**Kick-off: solar-powered water monitoring platform**

Our crews service drinking-water reservoirs, and we build our own field equipment. They need an unmanned, moored platform that runs on sunlight and measures water quality day and night, so that nobody has to fetch samples by boat. We will build 60 a year.

It carries five digital probes with M20 necks, held 0.4 to 0.6 m under the surface. It also carries four photometric analysers, each 255 × 300 × 600 mm, 22 kg and 60 W. They run every four hours and need at least 0.3 l of fresh lake water to draw from. Twelve 1 l reagent bottles and two 25 l canisters (pure water, waste) go with them. A leak from any one container must not reach the lake.

Supply is 24 V, 600 W at peak, from our stock solar modules (1,650 × 992 × 35 mm, 300 W). Analyses must continue through three days without sun. On a 38 °C day the air round the analysers stays under 35 °C. Results and pictures go ashore by mobile network, and a light marks the platform at night.

- Berth: 7.0 × 4.5 m over everything.
- Mass: aim for 1,300 kg; the quay crane lifts 1,800 kg.
- Wind: 25 m/s, also with covers open. Sheltered fresh water only.
- Heel: under 10° in that gale, or with 250 kg of people and gear at the deck's edge.
- Someone stepping aboard puts 1,000 N on the bow.
- Mooring: four chain legs on 1/2 inch bow shackles (RR-C-271), up to 3.2 kN on any one.
- Workboats come alongside on every side.
- It stays afloat with any one buoyant body holed.
- Lightning is led to the water clear of the electronics.
- Two people can exchange an analyser afloat.

Our workshop cuts, folds, machines, welds and paints metal, and fabricates plastics. Regular suppliers cover castings, mouldings, extrusions, forgings, spinning, coatings and circuit boards.

**Design reasoning**

## What the lake and the crew ask

- **People:** 250 kg at a deck edge 1.8 m out gives 2.5 kN × 1.8 m = 4.5 kN m of heel.
- **Gale:** I allow 800 N on each steep module. Four give 3.2 kN × sin 56° × 1.5 m above the water = 4.0 kN m.
- **Energy on a hot day (estimate):** analyses 1.2, standby 0.7 and cooling 1.4 make 3.3 kWh.

## Keeping 1.5 t upright

| Choice | Taken | Alternative | Why it loses |
|---|---|---|---|
| Flotation | Centre hull 1.28 m wide, two outlying floats | Hull alone | At 10° it rights with at most 9.81 × (3.7 × 1.28³/12) × sin 10° = 1.1 kN m |
| | | Two floats, everything on deck | Batteries and liquids stand 0.5 m higher; for 1.72 t half sunk, floats 5 m long must be 0.66 m across |
| Modules | Four at 56° on the cabin, two at 11° over a deck | Six in one steep row | 6.05 m long on a 3.4 m cabin: 1.3 m overhang at each end |
| Sampling | Reversible peristaltic pump | Submerged centrifugal pump | It cannot run backward to wash filter and strainer |
| Probes | Well through the hull | Arm over the side | Boats land on every side |

The floats are 450 mm across, 1.6 m off centre. At 10° the low one is nearly buried and lifts 6.8 kN, so 6.8 × 1.6 = 10.9 kN m. The high centre of gravity leaves an estimated 9 kN m.

## A frame that reaches over the floats

The frame is 60 mm square 304 tube. If the two cross members alone took the buried float, each would see 3.4 kN × 0.91 m = 3.1 kN m. With a 5 mm wall that is about 180 MPa, under the 205 MPa yield. A 2 mm wall would see about 370 MPa. Two outriggers per side share the load, so I expect 115 MPa. Bearers and bow beams have 4 mm, the fore member 3 mm and the other 60 mm tubes 2 mm.

Steel over an aluminium hull in water corrodes the hull. The frame therefore lies on 12 mm acetal pads, its bolts run in insulating bushes, and one galvanic isolator makes the earth link. Two magnesium anodes back this up.

## A roof that carries modules and still opens

The steep modules cover the cabin's near side, so each pair rides on its own hatch, hinged near the ridge. Each opening is 1,090 mm wide. Routine service uses a 540 × 750 mm door in the far slope, above the free deck.

## What moves, and what moves it

- **Hatch, shut:** about 61 kg × 9.81 × 0.41 m = 245 N m. Two 550 N gas springs give 1,100 N × 0.154 m = 170 N m. The hand adds about 65 N at the latch, 1.18 m from the hinge.
- **Hatch, open at 100°:** weight about 190 N m; springs 1,100 × 0.196 = 215 N m, and they lock. Each hatch turns on two 12 mm shoulder screws in nylon bushes.
- **Door:** one locking 150 N gas spring, opening to 120° onto two stops.
- **Sample pump:** the geared motor gives 1.5 N m at 300 rpm, or 47 W of its 60 W. The torque needed to squeeze the tube has to be measured. Each roller runs on two 625 bearings. Tube displacement is π/4 × 8² × 2π × 38.5 = 12 ml a turn; less the rollers' share, I expect 2.9 l/min.
- **Probe carrier:** about 5 kg, lifted 1,150 mm by hand and parked on a sprung bolt.
- **Camera and dosing pumps:** bought with their own motors and bearings.

## Pieces and processes at 60 a year

This volume favours cut and folded sheet over moulds. Only doubly curved pieces get forming tools, and the module rails an extrusion die.

| Pieces | Material | Process and what it asks |
|---|---|---|
| Frame | Stainless steel 304 | Sawn and welded; bolt holes drilled afterwards from one template |
| Hull, decks, coaming | Aluminium 5052-H32, 4 mm | Laser, bend, weld; flat sides, single bends |
| Cabin shells, hatches, door | 5052-H32, 3 mm | Laser, roll; one curvature only |
| Cabin ends | ASA, 4 mm | Thermoformed; 3° draft, large radii, wide screw holes for growth |
| Float tubes, ends | HDPE, 9 mm | Pipe and formed ends, butt welded |
| Walkways | 5052 sheet on 6063 tubes | Laser, saw, weld |
| Module rails | 6063-T6 | Extruded section, sawn and drilled |
| Pump housing, rotor | 6061-T6 | Milled, turned |
| Well liner, collar | PVC | Sawn, turned, glued |
| Spill tray; bottle rack | HDPE; PP | Formed with 3° draft; laser cut and folded |

## Bought parts and power

Three 25.6 V, 200 Ah lithium iron phosphate batteries hold 15.4 kWh. The controller sheds the cooler at half charge and the analysers at a quarter. Two solar chargers, compressor cooler, gas springs, latches, camera, beacon and logger are catalogue items.

## Cables, hoses and lightning

The steep modules' cables cross to the cabin near the hinge line. Mast cables run inside the mast and enter through glands in the far wall. The probe cable and intake hose hang in a bight that covers the carrier's lift. Lightning leads of 70 mm² stay outside the cabin; the rod's own lead ends at a submerged plate.

## Building and serving it

1. Weld and leak-test the hull; fit batteries, tray and instrument shelf from above.
2. Bolt on the frame, then strap on the floats.
3. Lower the finished cabin over the coaming and bolt it from outside.
4. Hang the hatches and launch on four slings; then lower the well liner, which hangs below the keel, and the probe carrier through the door opening.
5. Hang the door, then fit modules, masts, mooring chains and fenders.

Analysers and probes leave through the door.

## Against the brief

- **Volume, 60 a year:** not shown. Only the formed pieces and the extruded rails need shaped tools, but more than one station a week must leave the workshop; the hours for each have to be worked out.
- **Berth:** met, 6.11 × 4.06 m over the lightning rod's ball, rail caps and fenders.
- **Mass:** the 1,300 kg aim is missed; my estimate is 1,471 kg. The crane limit is met. Question to the buyer: may the changes below take it past 1,500 kg?
- **Heel:** met by estimate with the covers shut, 4.5 or 4.0 against 9 kN m; both together leave almost nothing. To be tested with the hatches open, when the modules stand about 0.8 m higher: alone they then give 3.2 kN × sin 44° × 2.3 m = 5.1 kN m, and the wind on the cabin has to be added first.
- **Gale with covers open:** missed. Each locked hatch spring takes about 2.4 kN on average and the outer one more, and buckling is estimated at 4.7 kN. People work underneath, so each hatch needs a rigid stay that holds the gale alone. Its section, its pins and lugs, and its place while the hatch is shut have to be worked out.
- **Step aboard:** met by estimate near the middle. Two bow beams share 1 kN × 1.93 m, about 65 MPa; with the bow's own weight I expect 100 MPa. Missed at the corners, where the thinner side rail carries most of it. Alone it would see 230 MPa, over yield, so both need the cross members' 5 mm wall. At the stay bolts' holes, close to the root, 1 kN × 1.88 m then gives about 140 MPa, or 180 MPa with the bow's own weight, for 52 kg more.
- **Mooring:** met for strength. A pull straight ahead bends the bow eye at its hole: 3.2 kN × 22 mm gives about 70 MPa. The fore member sees 3.2 kN × 0.34 m, about 90 MPa of its 205. There is no fairlead, so stern legs must lie aft, at most 30° outboard and at least 11° down.
- **Boats alongside:** met for low boats, with twelve tyres on four sides. Missed for high ones at the stern, where the module rails reach 80 mm past the tyres, about 1.2 and 1.8 m above the water. The steep rails must be 120 mm shorter outboard, and the stern tyres must stand 150 mm further out. That puts the rails 190 mm inside the tyres, enough for a boat's roll of 7° at 1.5 m above them, and makes the station 6.18 m long. Missed for high boats at the bow too: the lightning rod stands only about 90 mm inside the tyres there, and its ball, 3.1 m above the water, reaches about 10 mm past them. The rod must move aft until such a boat's roll clears rod and ball; its base, braces and lead have to be worked out.
- **Probe depth:** met, tips at 0.53 m.
- **Sample:** met, 67 mm of usable depth in a 92 mm cup, 0.42 l.
- **Leak:** met for any one container, up to 10° of heel: the tray then holds 126²/(2 × tan 10°) × 1,020 mm = 46 l, less about 15 l for what stands in it, against 25 l. If everything leaks at once, the tray holds it up to about 6°.
- **Supply:** met at 24 V; the 600 W peak is to be measured. Six modules give 1.8 kW, so the hot day's 3.3 kWh takes about two hours of full sun; the winter yield has to be worked out.
- **Three days without sun:** met by estimate. 7.7/3.3 + 3.8/1.9 = 4.3 days. But the cooler stops after 2.3 hot days; to hold 35 °C through all three, it must be shed only at a quarter charge: 11.5/3.3 = 3.5 days.
- **Cabin under 35 °C:** to be tested. The cooler removes 600 W.
- **Data, pictures and light:** fitted; range to be tested on site. The shut modules hide the light over about 13° near astern, so it must stand about 0.5 m higher.
- **One body holed:** met for either float, which is foam filled. Missed for the hull: the float tubes displace 2 × π × 0.225² × 4.42 = 1.41 m³, no reserve against 1.47 t. Closed-cell foam in the hull must close that gap with a reserve, worked out for the flooded heel and the mass with all changes.
- **Lightning:** missed. The mast aerial lies within 45° of the rod's tip; no module does wholly. A second rod as high must stand at the stern, toward the free deck where the opening hatches miss it, with its own lead into the water. Between the two, at most 5.9 m apart, a 45 m rolling sphere sags only 0.1 m, and the shut modules end 1.5 m below the tips. On the stern rail it would stand only about 240 mm inside the moved tyres, and 7° of roll takes 0.4 m at its tip, so a place clear of high boats, its braces and its plate behind the hull have to be worked out.
- **Analyser exchange:** to be tested. The unit fits through the right hatch, but the low modules leave a strip only about 0.34 m wide to stand on in front of it. It therefore leaves by the door, over the free deck: 300 × 600 mm passes 540 × 750 mm.

There are three more weak spots. The low modules cover one deck. The hatch handles sit behind modules, so each latch also has an inside lever. The frame's welds are not proof against fatigue in open sea, and their life in a reservoir's waves isn't shown.

Three things are still open:

1. Size and draw hull foam, side and module rails, hatch stays, stern tyres, stern rod and the new places of bow rod and light. Work out the heel with open hatches, the welds' life, the winter yield and the workshop hours for each station. Set the controller to shed the cooler only at a quarter charge. None of these changes is in the model that follows. Release waits for them.
2. Carry a 22 kg dummy from the outermost analyser's place out by the door, with the other three aboard. Release waits for this too.
3. Settle the mass with the buyer. This doesn't hold up release.

design.py (build123d, millimetres) builds the pieces and their assembly, and ends with product, the parts list, where each made piece names the folder of its shop programs. Part 1 of 7:

FILE: design.py
"""Moored solar pontoon station for water quality monitoring."""

from functools import cache
from math import acos, atan2, cos, degrees, hypot, radians, sin, sqrt, tan

from build123d import *


# X runs along the floats with the bow at -X. Heights are from the top of the frame, which lies DECK above the foot of the well liner.
DECK = 1000

# Frame
TUBE, TUBE_WALL = 60, 2
CROSS_WALL, BEARER_WALL, FORE_WALL = 5, 4, 3  # 115 MPa in the cross members with a float buried; 100 in bearers and bow beams under a man at the bow
BOW_X, STERN_X, SIDE_Y = -3710, 2090, 1915
CROSS_X, OUTRIGGER_X = 1780, 640
FORE_X = (BOW_X - CROSS_X) / 2
BEAM_Y = 540
BEARER_Y = 690
MAST_X, MAST_BEAM = -2915, 420
GUSSET_W, GUSSET_T, GUSSET_LAP, GUSSET_REACH = 200, 6, 50, 140
CAP_T = 2
DRAIN_D, DRAIN_AT = 5.5, 12  # rain leaves the side rails under their low bow ends, and the sign posts at their feet
SIDE_RAIL, SIDE_RAIL_X = CROSS_X - BOW_X, (BOW_X + CROSS_X + TUBE) / 2  # a stern stub is butt welded to the end of each
END_RAIL, CROSS_MEMBER = 2 * SIDE_Y + TUBE, 2 * SIDE_Y - TUBE
BEARER, OUTRIGGER = 2 * CROSS_X - TUBE, SIDE_Y - BEARER_Y - TUBE
BOW_BEAM, STERN_STUB = FORE_X - BOW_X - TUBE, STERN_X - CROSS_X - TUBE
HULL_BOLT_XS = (-1700, -560, 560, 1700)
WALK_T, WALK_IN, WALK_OUT = 3, 665, 1815
STIFFENER_Y, STIFFENER_PITCH, STIFFENERS, STIFFENER_PLAY = 970, 275, 4, 5
LEDGER, LEDGER_LEG, LEDGER_T, LEDGER_Y = 1050, 30, 3, 1270
PIPE_D, PIPE_WALL, PIPE_Y, PIPE, CLIP_T = 63, 4, 1735, 3460, 2
STERN_EYE_YS = (-1100, 1300)
EYE_T, EYE_HOLE, EYE_R, EYE_EDGE = 15, 44, 35, 3  # a shackle's bow hangs in each eye and lines up with a pull from any side
STERN_EYE_AT, EYE_HOOK, EYE_SLOPE = (62, -35), (22, 16), 45  # the stern legs are laid aft and up to 30 deg outboard: they clear floats and tyres, and from 11 deg down the stern rail
BOW_EYE_Y, BOW_EYE_H, BOW_EYE_FLARE, DOUBLER = 1200, 37, 25, (170, 52, 6)  # the bow eyes hang ahead of the floats' noses
LINK_D, LINK_PITCH, LINK_W, LINKS, END_LINK = 10, 35, 36, 10, (50, 42)
EARTH_Y, EARTH_T, EARTH_SIZE, EARTH_HOLE_AT, EARTH_LEG, EARTH_LEG_L = -900, 3, (480, 180), (-210, -60), 40, 440  # both earth plates end above the keel
TAB_T, TAB_R, TAB_H, PALM_T, CABLE_LUG_L = 6, 15, 27, 2, 40  # every earth lead ends in a lug on a bolt of its own, on bare metal
ROD_EARTH_X, DECK_EARTH_X, FRAME_EARTH_Y, RAIL_EARTH_X, ROOF_EARTH_X = 70, -1850, 280, 1000, 1200
M3, M5, M6, M8, M10, M12, CLINCH_M5, CLINCH_M8 = 3.4, 5.5, 6.6, 9, 11, 13.5, 6.4, 10.5
SLEEVE, SLEEVE_WALL, SLEEVE_PLAY = {M8: 14, M10: 16, M12: 20}, {M8: 2.5, M10: 2.5, M12: 3}, 0.5  # crush sleeves by their bolt's hole

# Floats
FLOAT_R, FLOAT_WALL, FLOAT_Y = 225, 9, 1600
SADDLE_RISE, SADDLE_W, SADDLE_T, STOP_W, STOP_REACH, STOP_PLAY = 12, 300, 40, 100, 35, 2
FLOAT_DROP = FLOAT_R + SADDLE_RISE
FLOAT_Z = -TUBE - FLOAT_DROP
FLOAT_BOW, FLOAT_STERN = -2520, 1900
KNUCKLE, CROWN, PLUG_ANGLE, PLUG_D = 110, 450, 17, 20
CROWN_Z = -sqrt((CROWN - KNUCKLE) ** 2 - (FLOAT_R - KNUCKLE) ** 2)
STRAP_W, STRAP_T, STRAP_R, STRAP_NECK, STRAP_BOLT, STRAP_EAR, STRAP_LEAN, LINER_T = 50, 4, 5, 165, 190, 215, 50, 3
STRAP_IN = FLOAT_R + LINER_T
STRAP_DRAW = 3  # the nuts close this gap under the frame, and the liner and the float's wall give by as much
STRAP_XS = (-CROSS_X, -OUTRIGGER_X, OUTRIGGER_X, CROSS_X)
STAY_XS = (-CROSS_X - STRAP_W, CROSS_X - STRAP_W)

# Fenders
TYRE_R, TYRE_BORE, TYRE_W, TYRE_WALL, TYRE_TIE = 210, 127, 86, 8, 80
TYRE_SHOULDER, TREAD_GROOVES, TREAD_W, TREAD_DEPTH, TREAD_SLANT = 30, 24, 5, 4.5, 30
TYRE_XS, TYRE_Z, FORE_TYRE_X, LOW_TYRE_Z = (-1400, -80, 1250), -90, -2810, -160
BOW_TYRE_YS, STERN_TYRE_YS, SLUNG_TYRE, SLUNG_ANGLE = (-500, 900), (-700, 980), (-60, -225), 45
LOOP_REACH, LOOP_D, LOOP_R, LOOP_LEG, ROPE_D, LASH_REACH = 285, 8, 21, 34, 8, 240

# Hull
HULL_T, HULL_X, HULL_Y, KEEL_X, KEEL_Z, CHINE_R = 4, 1850, 640, 1600, -600, 16
DECK_X, DECK_Y, DECK_JOINT, DECK_IN = 1880, 730, 1580, 570
DECK_GAP, FRAME_PAD = 12, (80, 60)  # pads insulate the frame from the hull, and the deck drains between them
DECK_TOP = -TUBE - DECK_GAP
UNDER_DECK, BILGE_Z = DECK_TOP - HULL_T, KEEL_Z + HULL_T
DECK_HOLE, BACKING_W, BACKING_T, KNEE_T, KNEE_L, KNEE_TOE = 24, 64, 8, 5, 370, 20  # the hull bolts have 4 of play each way
ANODE_Z, ANODE, ANODE_SCREWS, ANODE_PAD, ANODE_THREAD, ANODE_LUG_T = -490, (240, 90, 40), 290, (330, 40, 15), 8, 4
FLOOR_XS, SOLE_Z, SOLE_X = (-1250, -825, -400, 0, 400, 825, 1250), -500, 1460
SKID_Y, SKID_T, SKID_H, SKID_TAPER, SKID_TOE = 560, 12, 30, 80, 6  # ashore the hull stands on two skids under its floors, with the well 24 clear
SOLE_TOP = SOLE_Z + HULL_T
WELL_X, WELL_Y, WELL_D, WELL_WALL, WELL_TOP, WELL_FOOT = -620, -85, 220, 4, 0, KEEL_Z - 6
LINER_D, COLLAR_D, COLLAR_H, COLLAR_SOCKET, COLLAR_MOUTH, COLLAR_PLAY = 200, 240, 30, 18, 210, 0.2
WELL_FLANGE_T, COLLAR_SPIGOT, SPIGOT_PLAY, SPIGOT_LEAD = 10, 8, 1, 1
WELL_SEAL_W, WELL_SEAL_T, WELL_REBATE = 8, 6, 4  # lid and collar come down hard with their seals squeezed by a third
DOG_R, DOG_ANGLES, DOG_EAR = 135, (30, 150, 270), 17
LINER_RING_D, LINER_RING_H, LINER_RING_Z, LINER_RING_LEAD = 209, 20, -330, 3  # it centres the liner, just above the water
WELL_PLAY = 1.2  # the tube lies against one side of its holes and the seam fills the rest
WELL_PORT, WELL_PORT_ZS, WELL_PORTS = 25, (-940, -880, -820, -760), 6
OUTLET_X, OUTLET_Z, OUTLET_D = 1520, -200, 20
BILGE_X = -OUTLET_X  # the station trims 1 deg by the bow, so bilge water gathers there
PAD, PAD_T, PAD_THREAD, BILGE_PUMP_Y, LEAK_Y, EAR_PITCH = (80, 300), 10, 5, -70, 80, 96

CABIN_X, CABIN_Y, SHOULDER_Z, ROOF, EDGE_R = 1700, 620, 520, 60, 110
SHELL_X, SHELL_T, SKIRT_Z, RIDGE_SEAM = 1500, 3, DECK_TOP + 8, 10
END_T, END_LAP, END_DRAFT, END_R, END_BOND = 4, 40, 3, 100, 4
SEAM_ZS, SEAM_SS, SEAM_SCREW, SEAM_PILOT, SEAM_HOLE, SEAM_HEAD = (150, 400), (150, 500, 850), 5.5, 4.5, 12, 19  # each end grows 3 each way in the sun
STEP_Z, STEP_DEPTH, STEP_ANGLE, STEP_R = 460, 90, 45, 130
APEX_Z = SHOULDER_Z + CABIN_Y * tan(radians(ROOF))
RIDGE = (-EDGE_R * sin(radians(ROOF)), APEX_Z - EDGE_R / cos(radians(ROOF)) + EDGE_R * cos(radians(ROOF)))
CABIN_BOLT_XS, END_BOLT_YS, CABIN_BOLT_Z = (-1300, -800, -250, 250, 800, 1300), (-380, 0, 380), 35  # skirt and sill are drilled together
CABIN_SHIM_D, END_HOLE, END_SLEEVE_D = 30, 16, 11  # each bolt clamps the skirt on a pack of shims; sleeves leave the plastic ends room to grow
RING_T, RING_DEPTH, TIE_Z, TIE_H = 6, 50, 1140, 80
SILL_TOP, SILL_GAP, SILL_R, BEDDING_H, LINING_T = 70, 6, 90, 60, 20  # the cabin's skirt hangs round the deck sill
SILL_X, SILL_Y = CABIN_X - END_T - SILL_GAP, CABIN_Y - SHELL_T - SILL_GAP
COOLER_AT, COOLER_CUT, COOLER_SCREWS = (850, 500), (360, 460), (420, 520)
VENT_CUT, VENT_SCREWS, FAN_AT, VENT_AT = 116, 130, (1250, 500), (-850, 300)
BUOY_X, BUOY_S, BUOY_R, BUOY_BORE, BUOY_W, HOOK_W = -850, 520, 355, 220, 100, 60
GLAND_D, ROOF_GLAND, LOW_GLAND, MAST_GLAND_XS, MAST_GLAND_Z = 20, (60, 140), (0, 150), (-1330, -1270, -1210), 200
STOP_AT, STOP_D = (-400, 400), 22

# Service door in the far roof slope, over the free walkway
DOOR, DOOR_S, DOOR_R, DOOR_RIM, DOOR_OPEN, DOOR_HINGES, DOOR_RIB_XS = (540, 750), 595, 30, 30, 120, 540, (-150, 245)
DOOR_SPRING_X, DOOR_SPRING_Y, DOOR_LUG_H, DOOR_PIN_HOLE, DOOR_EYE_W, DOOR_GRIP, JAM_NUT = 210, -358, 35, 10.5, 11, 29, 8.4

# Hatches; s runs down the roof from the ridge, n stands out of it
HATCH_X, OPENING_W, OPENING_S, OPENING_Z, HATCH_LAP = 855, 1090, 110, 320, 40
SEAL_GAP, SEAL_T, SEAL_W = 10, 14, 20
SILL_LEG, SILL_T, LATCH_RAIL_T, LATCH_RAIL_R, LATCH_RAIL_TOP, LATCH_NOTCH = 50, 5, 5, 8, 425, (68, 64)
HINGE_S, HINGE_N, HATCH_OPEN, LUG_T, LUG_HOLE, ARM_T, ARM_R, ARM_BACK, BUSH_D, BUSH_FLANGE = 32, 40, 100, 8, 12.2, 10, 22, 60, 16, 1.5
SHIM_T = 5  # packs of loose leaves, shared out at fitting to take up the error of the welds
CLEVIS = ARM_T + 2 * (BUSH_FLANGE + SHIM_T) + 0.5
RIB_T, RIB_OFF, RIB_DEPTH, RIB_FOOT = 6, 494, 50, 345
SPRING_TOP, SPRING_FOOT_Y, SPRING_EYE_W, SPRING_SPACER, SPRING_PLAY = (920, -20), -160, 16, 10, 1.5  # both eyes of a gas spring lie in forks
SPRING_LUG_R, SPRING_LUG_FLARE, CHEEK_CLEAR, CHEEK_LEG = 18, 20, 10, 35
SPRING_FORK = SPRING_SPACER + SPRING_EYE_W + SPRING_PLAY
SPRING_OFF = RIB_OFF + (RIB_T + SPRING_SPACER + SPRING_FORK) / 2
CORD_HOLE, CORD_TOP, CORD_FOOT = 9, (700, -20), (-590, 220)
LATCH_X, LATCH_Z, LATCH_CUT, LATCH_SCREWS, LATCH_RISE = 1085, 350, (34, 62), 56, 17
LATCH_EDGE = LATCH_Z - OPENING_Z

# Solar arrays; v runs up a panel from its lower edge
PANEL_W, PANEL_L, PANEL_T, PANEL_GAP = 992, 1650, 35, 20
CELL, CELL_PITCH, CELL_CORNER, CELLS = 154, 160, 10, (6, 10)
STEEP, STEEP_FOOT, PAIR_X, STEEP_RAIL_VS = 56, (-1090, 460), 1095, (535, 1165)
LOW, LOW_FOOT, LOW_RAIL_VS = 11, (-1975, 185), (160, 710)
RAIL, RAIL_WALL, RAIL_SLOT = 41, 3, 22  # takes M8 channel nuts for 41 strut
STEEP_RAIL_IN, STEEP_RAIL_OUT, LOW_RAIL = 48, 2255, 3740
LOW_RAIL_HOLE, RAIL_WASHER_T = 11, 1.6  # wide holes under washers let the low rails float on rafters and props
RACK, RACK_WALL, RAFTER_VS, RACK_POST_VS = 40, 3, (490, 1215), (630, 1075)
LOW_POST, LOW_POST_YS, LOW_RAFTER_H, LOW_RAFTER_VS = 50, (-1850, -1210), 30, (50, 815)
PROP_W, PROP_T, PROP_R, PROP_WEB, PROP_TOE = 80, 5, 8, 30, 10
CLAMP_L, CLAMP_STEP, CLAMP_T, CLAMP_SCREW = 40, 19, 4, 14
RAIL_UNDER = PANEL_T + RAIL

# Lightning rod
ROD_Y, ROD_D, ROD_WALL, ROD_JOINT, UPPER_D, UPPER_WALL, ROD_SOCKET = -BEAM_Y, 38, 2.8, 1750, 32, 2, 100
ROD_BASE, ROD_BASE_H, ROD_FOOT, ROD_FOOT_T, ROD_BOLT = 1460, 30, 130, 6, 45
BALL_Z, BALL_R, BALL_T, BALL_HOLE = 2710, 125, 1, UPPER_D + 0.3
SPIKE_D, SPIKE_TIP, SPIKE_CONE, SPIKE_POINT, UPPER_TOP, ROD_PLUG, SPIKE_HOLE = 16, 3310, 40, 3, 2850, 30, 16.2
BRACE_W, BRACE_T, BRACE_SPREAD, BRACE_TOP, BRACE_EAR, BRACE_BOLT = 35, 5, 400, 860, 60, 435

# Instrument mast
MAST_FOOT, MAST_FOOT_T, MAST_BOLTS = 150, 8, 116
POST, POST_TOP, POST_CAP_T, POLE, POLE_TOP, POLE_CAP_T, WHIP_TOP = 80, 600, 8, 40, 1704, 12, 2225
POST_PORT_Z, POLE_PORT_Z, CAMERA_PORT_Z, POST_PORT_D, PORT_D, WHIP_THREAD = 70, 1150, 1510, 25, 20, 10
LEDGE_Z, LEDGE_W, LEDGE_D, LEDGE_H, LEDGE_T, BEACON_Y, BEACON_SCREWS = 1266, 130, 170, 205, 3, -115, 70
CAMERA_X, CAMERA_Z, CAMERA_PLATE, CAMERA_SCREWS = 160, 1285, (90, 160), (64, 120)

# Notice board
SIGN_Y, SIGN_W, SIGN_H, SIGN_T, SIGN_POST, SIGN_WALL, SIGN_TOP, SIGN_SCREWS = 1275, 530, 560, 2, 25, 3, 600, 440

# Stowage
SHEET_T = 3
BATTERY, BATTERY_X, BATTERY_Y, BATTERIES = (270, 520, 220), -860, 300, 3
CRADLE_W, CRADLE_EAR, HOLD_W, HOLD_T = 400, 50, 50, 8
BATTERY_PLAY, BATTERY_PAD = 6, 8  # sponge pads at the sides and on top take up the cases' scatter
CRADLE_X = BATTERIES * BATTERY[0] / 2 + SHEET_T + BATTERY_PLAY
CRADLE_BOLT = CRADLE_X + 30
TRAY, TRAY_X, TRAY_Y, TRAY_T, TRAY_DRAFT, TRAY_CORNER, TRAY_EDGE, CLEAT_H, CLEAT_IN = (1040, 800, 130), 860, 130, 4, 3, 40, 15, 50, 2
BOTTLE_RACK, BOTTLE_RACK_T, BOTTLE_PLAY = (980, 744, 90), 5, 4
BOTTLE_D, BOTTLE_GRID, BOTTLE_Y, TANK, TANK_PITCH, TANK_Y = 90, (160, 130, 6, 2), 240, (290, 250, 400), 480, -210
SHELF_X, SHELF_FRONT, SHELF_BACK, SHELF_LIP = 1470, 150, 550, 40
LEG_XS, LEG_W, LEG_EAR, LEG_BOLTS, SHELF_BRACE_H = (-1430, -290, 290, 1430), 340, 22, 280, 485
SHELF_Y = (SHELF_FRONT + SHELF_BACK) / 2
LANDING_RIB, STEP, STEP_T = 520, (300, 220, 246), 5  # under the door the shelf is the upper step

# Analysers
ANALYSER, ANALYSER_XS, ANALYSER_Y, ANALYSER_FEET = (255, 300, 600), (460, 725, 990, 1255), 365, (190, 230)
RECESS, DOSING_AT = 70, (-55, 140)

# Wet panel with filter, sample pump and settling cup; it is drawn facing -Y, and hangs on the near wall facing the door
WET_W, WET_H, WET_Y, WET_SIDE, WET_LIP, WET_BOLT_Y, WET_BOLT_ZS = 2 * (HATCH_X - RING_T) - OPENING_W, 470, 420, 175, 35, 580, (130, 420)
FILTER_AT, FILTER_SCREWS = (165, 195), 60
PUMP_AT, PUMP, PUMP_H, PUMP_FLOOR, TRACK_R, PUMP_CORNER = (0, 370), 120, 44, 10, 45, 10
HOSE_D, HOSE_BORE, HOSE_TAIL, CHANNEL_W, CHANNEL_END = 13, 8, 85, 12.5, 10
MOTOR_PILOT, MOTOR_SCREWS, MOTOR_SEAT, SEAT_D, COVER_SCREWS, COVER_T, COVER_TAP = 24, 50, 4.5, 10, (106, 80), 5, 12
ROTOR_D, ROTOR_HUB, ROTOR_Z, ROTOR_FLANGE, ROTOR_GAP, SHAFT_D, KEY_W, KEY_TOP, WASHER_SEAT, WASHER_DEPTH = 72, 30, 11, 4, 23, 10, 3, 6.4, 16, 6
ROLLER_D, ROLLER_L, ROLLER_R, ROLLER_SEAT, ROLLER_BORE, ROLLERS, PIN_HOLE, BEARING_W = 22, 22, 29.8, 15.99, 13, 3, 4.98, 5
ROTOR_EDGE, ROLLER_EDGE = 0.5, 0.4
ROTOR_L = ROTOR_GAP + 2 * ROTOR_FLANGE
HOSE_R, HOSE_Z = TRACK_R - HOSE_D / 2, ROTOR_Z + ROTOR_L / 2
CUP_X, CUP_Y, CUP_Z, CUP_D, CUP_WALL, CUP_H, CUP_BASE_D, CUP_BASE_H, CUP_RECESS = -160, 335, 220, 100, 4, 170, 130, 25, 8
CUP_PORT, CUP_PORT_R, CUP_PORT_ANGLES, CUP_SCREWS, CUP_OPENING, DIP_R, DIP_HOLE = 12, 26, (30, 150, 270), 114, 92, 30, 4
DIP_ANGLES, LID_SPIGOT_W, LID_PLAY, LID_KEY_W, LID_KEY_PLAY = (250, 275, 300, 325), 8, 1.5, 11, 1  # the keyed lid holds the sample lines 43 or more from the standpipe
STANDPIPE, STANDPIPE_D, STANDPIPE_WALL, STANDPIPE_HOLE, STANDPIPE_TAIL = 130, 20, 1.5, 20.3, 35
LEVEL_AT, LEVEL_D, LEVEL_L, LEVEL_THREAD = (20, 4), 10, 60, 30  # the cup's level switch

# Probe carrier
DISC_D, DISC_T, PROBE_R, PROBE_HOLE = 170, 10, 62, 21
GUIDE_D, GUIDE_NOSE = 188, 10  # six narrow noses steer the probe disc and cut through growth
ROD_SEAL_T = 1.5
DISC_Z, HUB_Z, LID_Z, CARRIER_ROD = -700, -250, WELL_TOP + COLLAR_H, 780
CARRIER_LIFT, PARK_GAP, PARK_T, PARK_PIN, PARK_NOSE, PARK_STROKE = 1150, 46, 6, 12, 20, 42  # parked, the probes hang 200 over the collar
PARK_BODY, PARK_THREAD, LIFT_EYE_Z, LIFT_EYE_R, LIFT_EYE_BORE = 70, 18, 34, 27, 30
PARK_XS = [WELL_X + (PARK_THREAD - PARK_T + side * (PARK_GAP + PARK_T)) / 2 for side in (-1, 1)]
PARK_Z, PARK_DROP = LID_Z + DISC_T + ROD_SEAL_T + CARRIER_LIFT + LIFT_EYE_Z, (LIFT_EYE_BORE - PARK_PIN) / 2

# Control box; places on its back are from the middle of its lower edge
BOX, BOX_T, BOX_X, BOX_Y = (800, 480, 170), 2, -860, 540
BOX_BOLT_XS, BOX_BOLT_YS, BOX_COVER_T, BOX_COVER_LIP, BOX_SCREW_ZS, BOX_SCREW_Y = (-340, 340), (400, 500), 2, 50, (80, 400), 395
ENTRY, ENTRY_X, ENTRY_Y = (730, 70), 0, 450
DIN_AT, DIN_L, DIN_SCREWS = (-125, 330), 520, 500
BREAKER_XS, ARRESTER_XS, BUS_X, CONTACTOR_X, RELAY_X, LINE_X = (-345, -265, -180), (-305, -225), -100, -13, 27, 60
BOX_EARTH = (455, 240)
CHARGER_AT, CHARGER_SCREWS, MODEM_AT, MODEM_SCREWS = ((-270, 130), (-50, 130)), 150, (250, 120), 90
BOARD, BOARD_T, BOARD_AT, STANDOFF_H = (200, 130), 1.6, (260, 320), 10
BOARD_HOLES = [(x, y) for x in (-95, -10, 95) for y in (-60, 60)]
TERMINAL_XS, TERMINAL_Y, SIDE_TERMINAL = (-78, -52, -26, 0, 26, 52, 78), 57, (92, -42)

LOW_END, HIGH_END = (Align.CENTER, Align.CENTER, Align.MIN), (Align.CENTER, Align.CENTER, Align.MAX)
X, Y, Z = Vector(1, 0, 0), Vector(0, 1, 0), Vector(0, 0, 1)
BOTH = (-1, 1)


# Geometry that several pieces share


def polar(r, angle):
    return Vector(r * cos(radians(angle)), r * sin(radians(angle)))


def corners(w, h):
    return [(i * w / 2, j * h / 2) for i in BOTH for j in BOTH]


def both_ways(half):
    return half + [(-x, y) for x, y in half[::-1]]


def roof(s, n=0):
    """(y, z) of a place on the near roof slope."""
    place = Vector(*RIDGE) - polar(s, ROOF) + polar(n, ROOF + 90)
    return place.X, place.Y


def band(points, thickness, radii):
    """Section of a bent sheet: one face follows the points, the metal lies to their left; radii are the inside ones."""
    points = [Vector(*p) for p in points]
    ways = [(b - a).normalized() for a, b in zip(points, points[1:])]
    radii = radii if isinstance(radii, list) else [radii] * (len(points) - 2)
    edges, ends = [], []
    for depth in (0, thickness):
        here = first = points[0] + Z.cross(ways[0]) * depth
        for corner, a, b, inside in zip(points[1:], ways, ways[1:], radii):
            turn = atan2(a.cross(b).Z, a.dot(b))
            radius = inside + thickness if turn > 0 else inside
            reach = radius * tan(abs(turn) / 2)
            start, end = corner - a * reach + Z.cross(a) * depth, corner + b * reach + Z.cross(b) * depth
            edges += [Edge.make_line(here, start), Edge.make_tangent_arc(start, a, end)]
            here = end
        last = points[-1] + Z.cross(ways[-1]) * depth
        edges.append(Edge.make_line(here, last))
        ends.append((first, last))
    face = Face(Wire([*edges, *(Edge.make_line(a, b) for a, b in zip(*ends))]))
    return face if face.normal_at().Z > 0 else -face


def bent(plane, points, thickness, radii, width):
    """A bent sheet of that section, centred on the plane."""
    return Solid.extrude(plane.offset(-width / 2) * band(points, thickness, radii), plane.z_dir * width)


def gable(grow, bottom):
    """The cabin's cross section, grown outward."""
    half, shoulder = CABIN_Y + grow, SHOULDER_Z + grow * tan(radians(45 - ROOF / 2))
    with BuildSketch(mode=Mode.PRIVATE) as section:
        Polygon((-half, bottom), (half, bottom), (half, shoulder), (0, APEX_Z + grow / cos(radians(ROOF))), (-half, shoulder), align=None)
        fillet(section.vertices().filter_by(lambda v: v.Y > bottom + 1), EDGE_R + grow)
    return section.sketch


def tube_corner(wall):
    return min(2 * wall, wall + 3)


def box_tube(length, w=TUBE, h=TUBE, wall=TUBE_WALL, holes=()):
    """Square tube along X about the origin; holes are (x, diameter) and run along Z, wider in the top wall where a sleeve drops in."""
    with BuildPart() as tube:
        with BuildSketch(Plane.YZ):
            RectangleRounded(w, h, tube_corner(wall))
            RectangleRounded(w - 2 * wall, h - 2 * wall, tube_corner(wall) - wall, mode=Mode.SUBTRACT)
        extrude(amount=length / 2, both=True)
        for x, d in holes:
            with Locations((x, 0, 0)):
                Cylinder(d / 2, 2 * h, mode=Mode.SUBTRACT)
                if d in SLEEVE:
                    Cylinder((SLEEVE[d] + SLEEVE_PLAY) / 2, h, align=LOW_END, mode=Mode.SUBTRACT)
    return tube.part


def mitred_post(length, size, wall, angle):
    """Square tube from x = 0, its far end cut at an angle about Y."""
    with BuildPart() as post:
        with Locations((length, 0, 0)):
            add(box_tube(2 * length, size, size, wall))
        split(bisect_by=Plane((length, 0, 0), z_dir=(cos(radians(angle)), 0, -sin(radians(angle)))), keep=Keep.BOTTOM)
    return post.part


def angle_bar(length, leg, wall):
    """Along X about the origin, its legs toward +Y and +Z."""
    with BuildPart() as bar:
        with BuildSketch(Plane.YZ):
            Rectangle(leg, wall, align=Align.MIN)
            Rectangle(wall, leg, align=Align.MIN)
        extrude(amount=length / 2, both=True)
    return bar.part


def round_tube(d, wall, length):
    with BuildPart() as tube:
        with BuildSketch():
            Circle(d / 2)
            Circle(d / 2 - wall, mode=Mode.SUBTRACT)
        extrude(amount=length)
    return tube.part


def plate(w, h, thickness, holes=(), corner=3):
    """Flat plate on z = 0; holes are (x, y, diameter)."""
    with BuildPart() as flat:
        with BuildSketch():
            RectangleRounded(w, h, corner) if corner else Rectangle(w, h)
            for x, y, d in holes:
                with Locations((x, y)):
                    Circle(d / 2, mode=Mode.SUBTRACT)
        extrude(amount=thickness)
    return flat.part


def pad_eye(height, radius, hole, thickness, flare=0):
    """A plate about its hole, with a round head; its foot lies so far toward -Y."""
    shoulder = polar(radius, flare)
    foot = shoulder.X + (height + shoulder.Y) * tan(radians(flare))
    with BuildPart() as eye:
        with BuildSketch():
            with BuildLine():
                head = CenterArc((0, 0), radius, flare, 180 - 2 * flare)
                Polyline(head @ 1, (-foot, -height), (foot, -height), head @ 0)
            make_face()
            Circle(hole / 2, mode=Mode.SUBTRACT)
        extrude(amount=thickness / 2, both=True)
    return eye.part


def turned(*outline):
    """A round body about Z from its half section (radius, z)."""
    with BuildPart(mode=Mode.PRIVATE) as body:
        with BuildSketch(Plane.XZ):
            Polygon(*outline, align=None)
        revolve(axis=Axis.Z)
    return body.part


def cord(points, d, radius):
    with BuildPart(mode=Mode.PRIVATE) as rope:
        with BuildLine() as path:
            FilletPolyline(*points, radius=radius)
        with BuildSketch(Plane(points[0], z_dir=Vector(points[1]) - Vector(points[0]))):
            Circle(d / 2)
        sweep(path=path.wire())
    return rope.part


HINGE = roof(HINGE_S, HINGE_N)
ROOF_NEAR = Pos(0, *RIDGE) * Rot(ROOF, 0, 0)
ROOF_FAR = Pos(0, -RIDGE[0], RIDGE[1]) * Rot(-ROOF, 0, 0)
STEEP_FACE = Pos(0, *STEEP_FOOT) * Rot(STEEP, 0, 0)
LOW_FACE = Pos(0, *LOW_FOOT) * Rot(LOW, 0, 0)


# Frame; its bolt holes and the walkways' are drilled after welding, from one template

SIDE_RAIL_HOLES = [(x - SIDE_RAIL_X, M10) for x in STAY_XS]
END_RAIL_HOLES = [(ROD_Y + y, M10) for y in (-BRACE_BOLT, -ROD_BOLT, ROD_BOLT, BRACE_BOLT)]
BEARER_HOLES = [(x, M12) for x in HULL_BOLT_XS]
OUTRIGGER_HOLES = [(FLOAT_Y + side * STRAP_BOLT - (SIDE_Y + BEARER_Y) / 2, M12) for side in BOTH]
BRACE_BEAM_HOLES = [(BOW_X + BRACE_BOLT - (BOW_X + FORE_X) / 2, M10)]


@cache
def make_side_rail():
    with BuildPart() as rail:
        add(box_tube(SIDE_RAIL, holes=SIDE_RAIL_HOLES))
        with Locations((DRAIN_AT - SIDE_RAIL / 2, 0, 0)):
            Cylinder(DRAIN_D / 2, TUBE, align=HIGH_END, mode=Mode.SUBTRACT)
    return rail.part


def make_bow_rail():
    return box_tube(END_RAIL, holes=END_RAIL_HOLES)


def make_stern_rail():
    return box_tube(END_RAIL)


@cache
def make_cross_member():
    return box_tube(CROSS_MEMBER, wall=CROSS_WALL)


def make_fore_member():
    return box_tube(CROSS_MEMBER, wall=FORE_WALL)


@cache
def make_bearer():
    return box_tube(BEARER, wall=BEARER_WALL, holes=BEARER_HOLES)


@cache
def make_outrigger():
    return box_tube(OUTRIGGER, holes=OUTRIGGER_HOLES)


@cache
def make_bow_beam():
    return box_tube(BOW_BEAM, wall=BEARER_WALL)


def make_fore_beam():
    return box_tube(BOW_BEAM)


def make_brace_beam():
    return box_tube(BOW_BEAM, holes=BRACE_BEAM_HOLES)


@cache
def make_stern_stub():
    return box_tube(STERN_STUB)


def make_mast_beam():
    return box_tube(MAST_BEAM)


def make_mast_gusset():
    """Stiffens the mast beam's root against the roll of the waves."""
    with BuildPart() as gusset:
        with BuildSketch() as outline:
            Polygon((GUSSET_LAP, 0), (GUSSET_LAP, GUSSET_W / 2), (0, GUSSET_W / 2), (-GUSSET_REACH / 2, GUSSET_LAP / 2), (-GUSSET_REACH, GUSSET_LAP / 2), (-GUSSET_REACH, 0), align=None)
            mirror(about=Plane.XZ)
            fillet(outline.vertices().filter_by(lambda v: abs(v.Y) > 1), 10)
        extrude(amount=GUSSET_T)
    return gusset.part


@cache
def make_rail_sleeve():
    return round_tube(SLEEVE[M10], SLEEVE_WALL[M10], TUBE - TUBE_WALL)


@cache
def make_bearer_sleeve():
    return round_tube(SLEEVE[M12], SLEEVE_WALL[M12], TUBE - BEARER_WALL)


@cache
def make_outrigger_sleeve():
    return round_tube(SLEEVE[M12], SLEEVE_WALL[M12], TUBE - TUBE_WALL)


@cache
def make_frame_pad():
    return plate(*FRAME_PAD, DECK_GAP, [(0, 0, M12)], 6)


@cache
def make_tube_cap():
    return plate(TUBE, TUBE, CAP_T, [(0, -22, 4)], 2 * TUBE_WALL)  # drain hole


@cache
def make_ledger():
    return angle_bar(LEDGER, LEDGER_LEG, LEDGER_T)


@cache
def make_mooring_eye():
    """About its hole. It hooks over the stern cross member, and holds the shackle low enough for the chain to pass under the stern rail."""
    face, top = TUBE / 2 - STERN_EYE_AT[0], -STERN_EYE_AT[1]
    toe, back, slope = -STERN_EYE_AT[0] - EYE_HOOK[0], top + EYE_HOOK[1], tan(radians(EYE_SLOPE))
    with BuildPart() as eye:
        with BuildSketch() as outline:
            with BuildLine():
                rim = CenterArc((0, 0), EYE_R, -90 - EYE_SLOPE, 180)
                low, high = rim @ 0, rim @ 1
                Polyline(high, (high.X - (back - high.Y) / slope, back), (toe, back), (toe, top), (face, top), (face, low.Y + (low.X - face) * slope), low)
            make_face()
            fillet(outline.vertices().sort_by_distance((face, top))[0], tube_corner(CROSS_WALL))
            Circle(EYE_HOLE / 2, mode=Mode.SUBTRACT)
        extrude(amount=EYE_T / 2, both=True)
        chamfer(eye.faces().filter_by(Axis.Z).edges(), EYE_EDGE)
    return eye.part


@cache
def make_bow_eye():
    """About its hole; it stands along the fore member."""
    with BuildPart() as eye:
        add(pad_eye(BOW_EYE_H, EYE_R, EYE_HOLE, EYE_T, BOW_EYE_FLARE))
        chamfer(eye.faces().filter_by(Axis.Z).edges(), EYE_EDGE)
    return eye.part


@cache
def make_eye_doubler():
    """Spans the fore member's underside, and leads a bow eye's pull into both side walls."""
    return plate(*DOUBLER, corner=12)


@cache
def make_earth_leg():
    return box_tube(EARTH_LEG_L, EARTH_LEG, EARTH_LEG)


@cache
def make_earth_plate():
    return plate(*EARTH_SIZE, EARTH_T, [(*EARTH_HOLE_AT, M8)], 20)


@cache
def make_frame_tab():
    return pad_eye(TAB_H, TAB_R, M8, TAB_T)


@cache
def make_earth_tab():
    """The same in aluminium, for hull and cabin."""
    return pad_eye(TAB_H, TAB_R, M8, TAB_T)


@cache
def make_fender_loop():
    with BuildPart() as loop:
        with BuildLine(Plane.XZ) as path:
            Line((-LOOP_R, 0), (-LOOP_R, LOOP_LEG))
            ThreePointArc((-LOOP_R, LOOP_LEG), (0, LOOP_LEG + LOOP_R), (LOOP_R, LOOP_LEG))
            Line((LOOP_R, LOOP_LEG), (LOOP_R, 0))
        with BuildSketch():
            with Locations((-LOOP_R, 0)):
                Circle(LOOP_D / 2)
        sweep(path=path.wire())
    return loop.part


def low_post_height(y):
    """From the frame to the underside of the low rafter."""
    return LOW_FOOT[1] + (y - LOW_FOOT[0]) * tan(radians(LOW)) - (RAIL_UNDER + LOW_RAFTER_H) / cos(radians(LOW))


@cache
def make_front_post():
    return mitred_post(low_post_height(LOW_POST_YS[0]), LOW_POST, TUBE_WALL, LOW)


@cache
def make_rear_post():
    return mitred_post(low_post_height(LOW_POST_YS[1]), LOW_POST, TUBE_WALL, LOW)


LOW_RAFTER, LOW_RAFTER_V = LOW_RAFTER_VS[1] - LOW_RAFTER_VS[0], sum(LOW_RAFTER_VS) / 2
LOW_RAFTER_HOLES = [(v - LOW_RAFTER_V, M8) for v in LOW_RAIL_VS]


@cache
def make_low_rafter():
    return box_tube(LOW_RAFTER, LOW_POST, LOW_RAFTER_H, holes=LOW_RAFTER_HOLES)


@cache
def make_rafter_sleeve():
    return round_tube(SLEEVE[M8], SLEEVE_WALL[M8], LOW_RAFTER_H - TUBE_WALL)


SIGN_Z = SIGN_TOP - 10 - SIGN_H / 2
SIGN_POST_HOLES = [(SIGN_Z + side * SIGN_SCREWS / 2 - SIGN_TOP / 2, M5) for side in BOTH] + [(DRAIN_AT - SIGN_TOP / 2, DRAIN_D)]


@cache
def make_sign_post():
    return box_tube(SIGN_TOP, SIGN_POST, SIGN_POST, SIGN_WALL, SIGN_POST_HOLES)


def make_notice_board():
    return plate(SIGN_W + SIGN_POST, SIGN_H, SIGN_T, [(x, y, M5) for x, y in corners(SIGN_W, SIGN_SCREWS)])


WALK_Y = (WALK_IN + WALK_OUT) / 2


@cache
def make_walkway():
    hull_bolts = [(x, BEARER_Y - WALK_Y, M12) for x in HULL_BOLT_XS]
    strap_bolts = [(x, FLOAT_Y - WALK_Y + y, M12) for x, y in corners(2 * OUTRIGGER_X, 2 * STRAP_BOLT)]
    return plate(BEARER - 10, WALK_OUT - WALK_IN, WALK_T, hull_bolts + strap_bolts, 10)


STIFFENER_YS = [STIFFENER_Y + k * STIFFENER_PITCH for k in range(STIFFENERS)]
MIDDLE_STIFFENER = 2 * OUTRIGGER_X - TUBE - 2 * STIFFENER_PLAY
END_STIFFENER, END_STIFFENER_X = CROSS_X - OUTRIGGER_X - TUBE - LEDGER_LEG - 2 * STIFFENER_PLAY, (CROSS_X + OUTRIGGER_X - LEDGER_LEG) / 2


@cache
def make_middle_stiffener():
    return box_tube(MIDDLE_STIFFENER, RACK, RACK, RACK_WALL)


@cache
def make_end_stiffener():
    return box_tube(END_STIFFENER, RACK, RACK, RACK_WALL)


PROP_SEATS = [(LOW_FACE * Pos(0, v, -RAIL_UNDER)).position for v in LOW_RAIL_VS]


def rail_prop(seat):
    """Stands on the walkway under the middle of a low rail."""
    height, slope = seat.Z - WALK_T, tan(radians(LOW))
    with BuildPart() as prop:
        add(bent(Plane.YZ, [(-PROP_TOE, 0), (PROP_WEB, 0), (PROP_WEB, height + PROP_WEB * slope), (-RAIL / 2, height - RAIL / 2 * slope)], PROP_T, PROP_R, PROP_W))
        with Locations(Pos(0, 0, height) * Rot(LOW, 0, 0)):
            Cylinder(M8 / 2, 4 * PROP_T, mode=Mode.SUBTRACT)
    return prop.part


def make_front_prop():
    return rail_prop(PROP_SEATS[0])


def make_rear_prop():
    return rail_prop(PROP_SEATS[1])


@cache
def make_edge_pipe():
    return round_tube(PIPE_D, PIPE_WALL, PIPE)


# Floats


@cache
def make_float_tube():
    return round_tube(2 * FLOAT_R, FLOAT_WALL, FLOAT_STERN - FLOAT_BOW)


def crown_block(width, top):
    """About the float's axis: a plate that stands on its crown."""
    with BuildPart() as block:
        with BuildSketch():
            Rectangle(width, top, align=(Align.CENTER, Align.MIN))
            Circle(FLOAT_R, mode=Mode.SUBTRACT)
        extrude(amount=SADDLE_T / 2, both=True)
    return block.part


@cache
def make_float_saddle():
    """Spreads the lift over the crown and keeps the float from turning; it slides under the frame as the float grows."""
    return crown_block(SADDLE_W, FLOAT_DROP)


@cache
def make_float_stop():
    """One at each side of an outrigger holds the float lengthwise."""
    return crown_block(STOP_W, FLOAT_DROP + STOP_REACH)


def dished(inset):
    """A dished end on z = 0, so much inside the float's skin."""
    joint = degrees(acos((FLOAT_R - KNUCKLE) / (CROWN - KNUCKLE)))
    knuckle, crown = Vector(FLOAT_R - KNUCKLE, 0), Vector(0, CROWN_Z)
    with BuildPart(mode=Mode.PRIVATE) as dome:
        with BuildSketch(Plane.XZ):
            with BuildLine():
                CenterArc(knuckle, KNUCKLE - inset, 0, joint)
                CenterArc(crown, CROWN - inset, joint, 90 - joint)
                Polyline((0, CROWN_Z + CROWN - inset), (0, 0), (FLOAT_R - inset, 0))
            make_face()
        revolve(axis=Axis.Z)
    return dome.part


PLUG_SEAT = Pos(0, 0, CROWN_Z) * Rot(0, -PLUG_ANGLE, 0) * Pos(0, 0, CROWN)


@cache
def make_float_end():
    with BuildPart() as end:
        add(dished(0))
        add(dished(FLOAT_WALL), mode=Mode.SUBTRACT)
        with Locations(PLUG_SEAT):
            Cylinder(PLUG_D / 2, 4 * FLOAT_WALL, mode=Mode.SUBTRACT)
    return end.part


@cache
def make_float_core():
    """Foamed in through the plug holes: it backs the wall, and keeps the float up when its skin is holed."""
    length = FLOAT_STERN - FLOAT_BOW
    with BuildPart() as core:
        Cylinder(FLOAT_R - FLOAT_WALL, length, align=LOW_END)
        with Locations(Rot(180, 0, 0), Pos(0, 0, length)):
            add(dished(FLOAT_WALL))
            with Locations(PLUG_SEAT):
                Cylinder(PLUG_D / 2 + 1, 4 * FLOAT_WALL, mode=Mode.SUBTRACT)
    return core.part


@cache
def make_float_strap():
    """About the float's axis: wraps it from neck to neck, with an ear under the frame at each end."""
    neck = (STRAP_IN - STRAP_NECK * sin(radians(STRAP_LEAN))) / cos(radians(STRAP_LEAN))
    ear = FLOAT_DROP - STRAP_DRAW
    half = [(STRAP_EAR, ear), (STRAP_NECK, ear), (STRAP_NECK, neck)]
    start = polar(STRAP_IN, 90 - STRAP_LEAN)
    with BuildPart() as strap:
        with BuildSketch(Plane.YZ):
            add(band([*half, (start.X, start.Y)], STRAP_T, STRAP_R))
            mirror(about=Plane.YZ)
            with BuildLine():
                inner = CenterArc((0, 0), STRAP_IN, 90 + STRAP_LEAN, 360 - 2 * STRAP_LEAN)
                outer = CenterArc((0, 0), STRAP_IN + STRAP_T, 90 + STRAP_LEAN, 360 - 2 * STRAP_LEAN)
                Line(inner @ 0, outer @ 0)
                Line(inner @ 1, outer @ 1)
            make_face()
        extrude(amount=STRAP_W / 2, both=True)
        with Locations(*[(0, side * STRAP_BOLT, ear) for side in BOTH]):
            Cylinder(M12 / 2, 4 * STRAP_T, mode=Mode.SUBTRACT)
    return strap.part


@cache
def make_strap_liner():
    with BuildPart() as liner:
        with BuildSketch(Plane.YZ):
            Circle(STRAP_IN)
            Circle(FLOAT_R, mode=Mode.SUBTRACT)
            Polygon((0, 0), polar(2 * STRAP_IN, 90 - STRAP_LEAN), polar(2 * STRAP_IN, 90 + STRAP_LEAN), align=None, mode=Mode.SUBTRACT)
        extrude(amount=STRAP_W / 2, both=True)
    return liner.part


@cache
def make_float_stay():
    """About the float's axis: from an ear under the side rail, at +Y, to the foot of a strap."""
    rail = SIDE_Y - FLOAT_Y
    knee = Vector(rail - 25, FLOAT_DROP)
    touch = degrees(atan2(knee.Y, knee.X) - acos(STRAP_IN / knee.length))
    foot = STRAP_IN * tan(radians((90 + touch) / 2))
    with BuildPart() as stay:
        add(bent(Plane.YZ, [(rail + 25, FLOAT_DROP), (knee.X, knee.Y), (foot, -STRAP_IN), (-20, -STRAP_IN)], STRAP_T, [STRAP_R, STRAP_IN], STRAP_W))
        with Locations((0, rail, FLOAT_DROP)):
            Cylinder(M10 / 2, 4 * STRAP_T, mode=Mode.SUBTRACT)
    return stay.part


# Hull

CHINE_Z = KEEL_Z + HULL_X - KEEL_X
HULL_LINE = [(-HULL_X, UNDER_DECK), (-HULL_X, CHINE_Z), (-KEEL_X, KEEL_Z), (KEEL_X, KEEL_Z), (HULL_X, CHINE_Z), (HULL_X, UNDER_DECK)]
HULL_W = 2 * (HULL_Y - HULL_T)


def make_hull_bottom():
    with BuildPart() as bottom:
        add(bent(Plane.XZ, HULL_LINE, HULL_T, CHINE_R, HULL_W))
        with Locations((WELL_X + WELL_PLAY / 2, WELL_Y, KEEL_Z)):
            Cylinder((WELL_D + WELL_PLAY) / 2, 4 * HULL_T, mode=Mode.SUBTRACT)
    return bottom.part


@cache
def make_hull_side():
    with BuildPart() as side:
        with BuildSketch(Plane.XZ) as outline:
            Polygon(*HULL_LINE, align=None)
            fillet(outline.vertices().filter_by(lambda v: v.Y < UNDER_DECK - 1), CHINE_R + HULL_T)
            with Locations((OUTLET_X, OUTLET_Z)):
                Circle(OUTLET_D / 2 + 0.25, mode=Mode.SUBTRACT)
        extrude(amount=HULL_T / 2, both=True)
    return side.part


@cache
def make_hull_floor():
    with BuildPart() as floor:
        with BuildSketch(Plane.YZ):
            Rectangle(HULL_W, SOLE_Z - BILGE_Z, align=(Align.CENTER, Align.MIN))
            with GridLocations(HULL_W / 3, 0, 3, 1):
                Circle(25, mode=Mode.SUBTRACT)  # limber holes
        extrude(amount=HULL_T / 2, both=True)
    return floor.part


@cache
def make_hull_skid():
    bearing = FLOOR_XS[-1] + SKID_H
    with BuildPart() as skid:
        with BuildSketch(Plane.XZ):
            Polygon(*both_ways([(bearing, -SKID_H), (bearing + SKID_TAPER, -SKID_TOE), (bearing + SKID_TAPER, 0)]), align=None)
        extrude(amount=SKID_T / 2, both=True)
    return skid.part


def make_sole():
    return plate(2 * SOLE_X, HULL_W, HULL_T, [(WELL_X + WELL_PLAY / 2, WELL_Y, WELL_D + WELL_PLAY)], 0)


GUNWALE_Y = (DECK_IN + DECK_Y) / 2


@cache
def make_gunwale():
    holes = [(x, BEARER_Y - GUNWALE_Y, DECK_HOLE) for x in HULL_BOLT_XS[1:3]]
    return plate(2 * DECK_JOINT, DECK_Y - DECK_IN, HULL_T, holes, 0)


@cache
def make_end_deck():
    with BuildPart() as deck:
        with BuildSketch() as outline:
            Rectangle(DECK_X - DECK_JOINT, 2 * DECK_Y, align=(Align.MIN, Align.CENTER))
            fillet(outline.vertices().group_by(Axis.X)[-1], 40)
            with Locations(*[(HULL_BOLT_XS[-1] - DECK_JOINT, side * BEARER_Y) for side in BOTH]):
                Circle(DECK_HOLE / 2, mode=Mode.SUBTRACT)
        extrude(amount=HULL_T)
    return deck.part


LIP, LIP_Y = DECK_Y - HULL_Y - 4, (DECK_Y + HULL_Y - 4) / 2


@cache
def make_hull_knee():
    """Two flank each hull bolt, and lead its pull down into the hull's side."""
    with BuildPart() as knee:
        with BuildSketch():
            Polygon((0, 0), (0, -KNEE_L), (KNEE_TOE, -KNEE_L), (LIP, -KNEE_TOE), (LIP, 0), align=None)
        extrude(amount=KNEE_T / 2, both=True)
    return knee.part

@cache
def make_bolt_backing():
    return plate(BACKING_W, LIP, BACKING_T, [(0, BEARER_Y - LIP_Y, DECK_HOLE)], 0)


@cache
def make_anode_pad():
    return plate(*ANODE_PAD, [(side * ANODE_SCREWS / 2, 0, ANODE_THREAD) for side in BOTH])


def skirt_seats(x, y):
    """The cabin bolts of the stern half, pointing outward, on a wall so long and wide."""
    sides = [Pos(along, side * y, CABIN_BOLT_Z) * Rot(-90 * side, 0, 0) for side in BOTH for along in CABIN_BOLT_XS if along > 0]
    return sides + [Pos(x, across, CABIN_BOLT_Z) * Rot(0, 90, 0) for across in END_BOLT_YS]


@cache
def make_deck_sill():
    """Half of the coaming that runs all round the hull's opening."""
    line = [(0, -SILL_Y), (SILL_X, -SILL_Y), (SILL_X, SILL_Y), (0, SILL_Y)]
    with BuildPart() as sill:
        add(bent(Plane.XY.offset((SILL_TOP + DECK_TOP) / 2), line, HULL_T, SILL_R - HULL_T, SILL_TOP - DECK_TOP))
        with Locations(*skirt_seats(SILL_X, SILL_Y)):
            Cylinder(CLINCH_M8 / 2, 4 * HULL_T, mode=Mode.SUBTRACT)
    return sill.part


WELL_HOLES = [(z + DECK, 360 * (k + row / 2) / WELL_PORTS) for row, z in enumerate(WELL_PORT_ZS) for k in range(WELL_PORTS)]
WELL_BORE, DOG_PLACES = WELL_D - 2 * WELL_WALL, [polar(DOG_R, angle) for angle in DOG_ANGLES]


def make_probe_well():
    return round_tube(WELL_D, WELL_WALL, WELL_TOP - WELL_FLANGE_T - WELL_FOOT)


def make_well_flange():
    """Welded on the well's rim; each ear carries a dog."""
    with BuildPart() as flange:
        with BuildSketch():
            Circle(COLLAR_D / 2)
            for place in DOG_PLACES:
                SlotCenterPoint(place / 2, place, 2 * DOG_EAR)
            Circle(WELL_BORE / 2, mode=Mode.SUBTRACT)
            with Locations(*DOG_PLACES):
                Circle(M10 / 2, mode=Mode.SUBTRACT)
        extrude(amount=WELL_FLANGE_T)
    return flange.part


def make_well_liner():
    """Hangs in the well by its collar and guards the probes; it is drawn out to be brushed, and before the hull is set down."""
    with BuildPart() as liner:
        add(round_tube(LINER_D, WELL_WALL, DECK + WELL_TOP + COLLAR_SOCKET))
        with Locations(*[Rot(0, 0, angle) * Pos(LINER_D / 2, 0, z) * Rot(0, 90, 0) for z, angle in WELL_HOLES]):
            Cylinder(WELL_PORT / 2, 6 * WELL_WALL, mode=Mode.SUBTRACT)
    return liner.part


def make_well_collar():
    """Its spigot centres it in the flange, its cone leads the carrier into the liner, and each face has a rebate for a seal."""
    socket, throat = (LINER_D + COLLAR_PLAY) / 2, LINER_D / 2 - WELL_WALL + 1
    spigot, land, rim = (WELL_BORE - SPIGOT_PLAY) / 2, COLLAR_D / 2 - WELL_SEAL_W, COLLAR_D / 2
    with BuildPart() as collar:
        add(turned((socket, -COLLAR_SPIGOT), (spigot - SPIGOT_LEAD, -COLLAR_SPIGOT), (spigot, SPIGOT_LEAD - COLLAR_SPIGOT), (spigot, 0), (land, 0), (land, WELL_REBATE), (rim, WELL_REBATE),
                   (rim, COLLAR_H - WELL_REBATE), (land, COLLAR_H - WELL_REBATE), (land, COLLAR_H), (COLLAR_MOUTH / 2, COLLAR_H), (throat, COLLAR_SOCKET + 1), (throat, COLLAR_SOCKET), (socket, COLLAR_SOCKET)))
    return collar.part


def make_liner_ring():
    with BuildPart() as ring:
        Cylinder(LINER_RING_D / 2, LINER_RING_H, align=LOW_END)
        chamfer(ring.edges().filter_by(GeomType.CIRCLE), LINER_RING_LEAD)
        Cylinder((LINER_D + COLLAR_PLAY) / 2, LINER_RING_H, align=LOW_END, mode=Mode.SUBTRACT)
    return ring.part


PAD_SCREWS = [(0, y + side * EAR_PITCH / 2) for y in (BILGE_PUMP_Y, LEAK_Y) for side in BOTH]


def make_bilge_pad():
    return plate(*PAD, PAD_T, [(x, y, PAD_THREAD) for x, y in PAD_SCREWS])


# Stowage

BATTERY_TOP = SHEET_T + BATTERY[2] + BATTERY_PLAY


def make_battery_cradle():
    half = [(CRADLE_X, 0), (CRADLE_X, BATTERY_TOP - SHEET_T), (CRADLE_X + CRADLE_EAR, BATTERY_TOP - SHEET_T)]
    with BuildPart() as cradle:
        add(bent(Plane.XZ, [(-x, z) for x, z in half[::-1]] + half, SHEET_T, SHEET_T, CRADLE_W))
        with Locations(*[(side * CRADLE_BOLT, 0, BATTERY_TOP) for side in BOTH]):
            Cylinder(M8 / 2, 4 * SHEET_T, mode=Mode.SUBTRACT)
    return cradle.part


@cache
def make_battery_cleat():
    return plate(2 * CRADLE_X, CLEAT_H, HULL_T, corner=0)


def make_hold_down():
    return plate(2 * (CRADLE_X + CRADLE_EAR), HOLD_W, HOLD_T, [(side * CRADLE_BOLT, 0, M8) for side in BOTH], 6)


def tray_block(inset, skirt=0):
    """The tray's room so much inside its skin, bottom up, with its rim on z = 0."""
    grow = skirt * tan(radians(TRAY_DRAFT)) - inset
    with BuildPart(mode=Mode.PRIVATE) as block:
        with BuildSketch(Plane.XY.offset(-skirt)):
            RectangleRounded(TRAY[0] + 2 * grow, TRAY[1] + 2 * grow, TRAY_CORNER + grow)
        extrude(amount=TRAY[2] + skirt - inset, taper=TRAY_DRAFT)
        fillet(block.edges().group_by(Axis.Z)[-1], TRAY_EDGE - inset)
    return block.part


def make_spill_tray():
    """Open and loose; it holds 100 l, more than all that stands in it."""
    with BuildPart() as tray:
        add(tray_block(0))
        add(tray_block(TRAY_T), mode=Mode.SUBTRACT)
    return tray.part


@cache
def make_tray_end():
    return plate(TRAY[1] / 2, CLEAT_H, SHEET_T, corner=0)


BOTTLES = [(p.position.X, p.position.Y + BOTTLE_Y) for p in GridLocations(*BOTTLE_GRID).local_locations]
TANKS = [(side * TANK_PITCH / 2, TANK_Y) for side in BOTH]


def make_bottle_rack():
    """Stands in the tray below its rim; spills run off its edges into the tray."""
    length, half, height = BOTTLE_RACK[0], BOTTLE_RACK[1] / 2, BOTTLE_RACK[2]
    with BuildPart() as rack:
        add(bent(Plane.YZ, [(half, 0), (half, height), (-half, height), (-half, 0)], BOTTLE_RACK_T, BOTTLE_RACK_T, length))
        with BuildSketch(Plane.XY.offset(height)):
            with Locations(*BOTTLES):
                Circle((BOTTLE_D + BOTTLE_PLAY) / 2)
            with Locations(*TANKS):
                RectangleRounded(TANK[0] + 2 * BOTTLE_PLAY, TANK[1] + 2 * BOTTLE_PLAY, 30)
        extrude(amount=-BOTTLE_RACK_T, mode=Mode.SUBTRACT)
    return rack.part
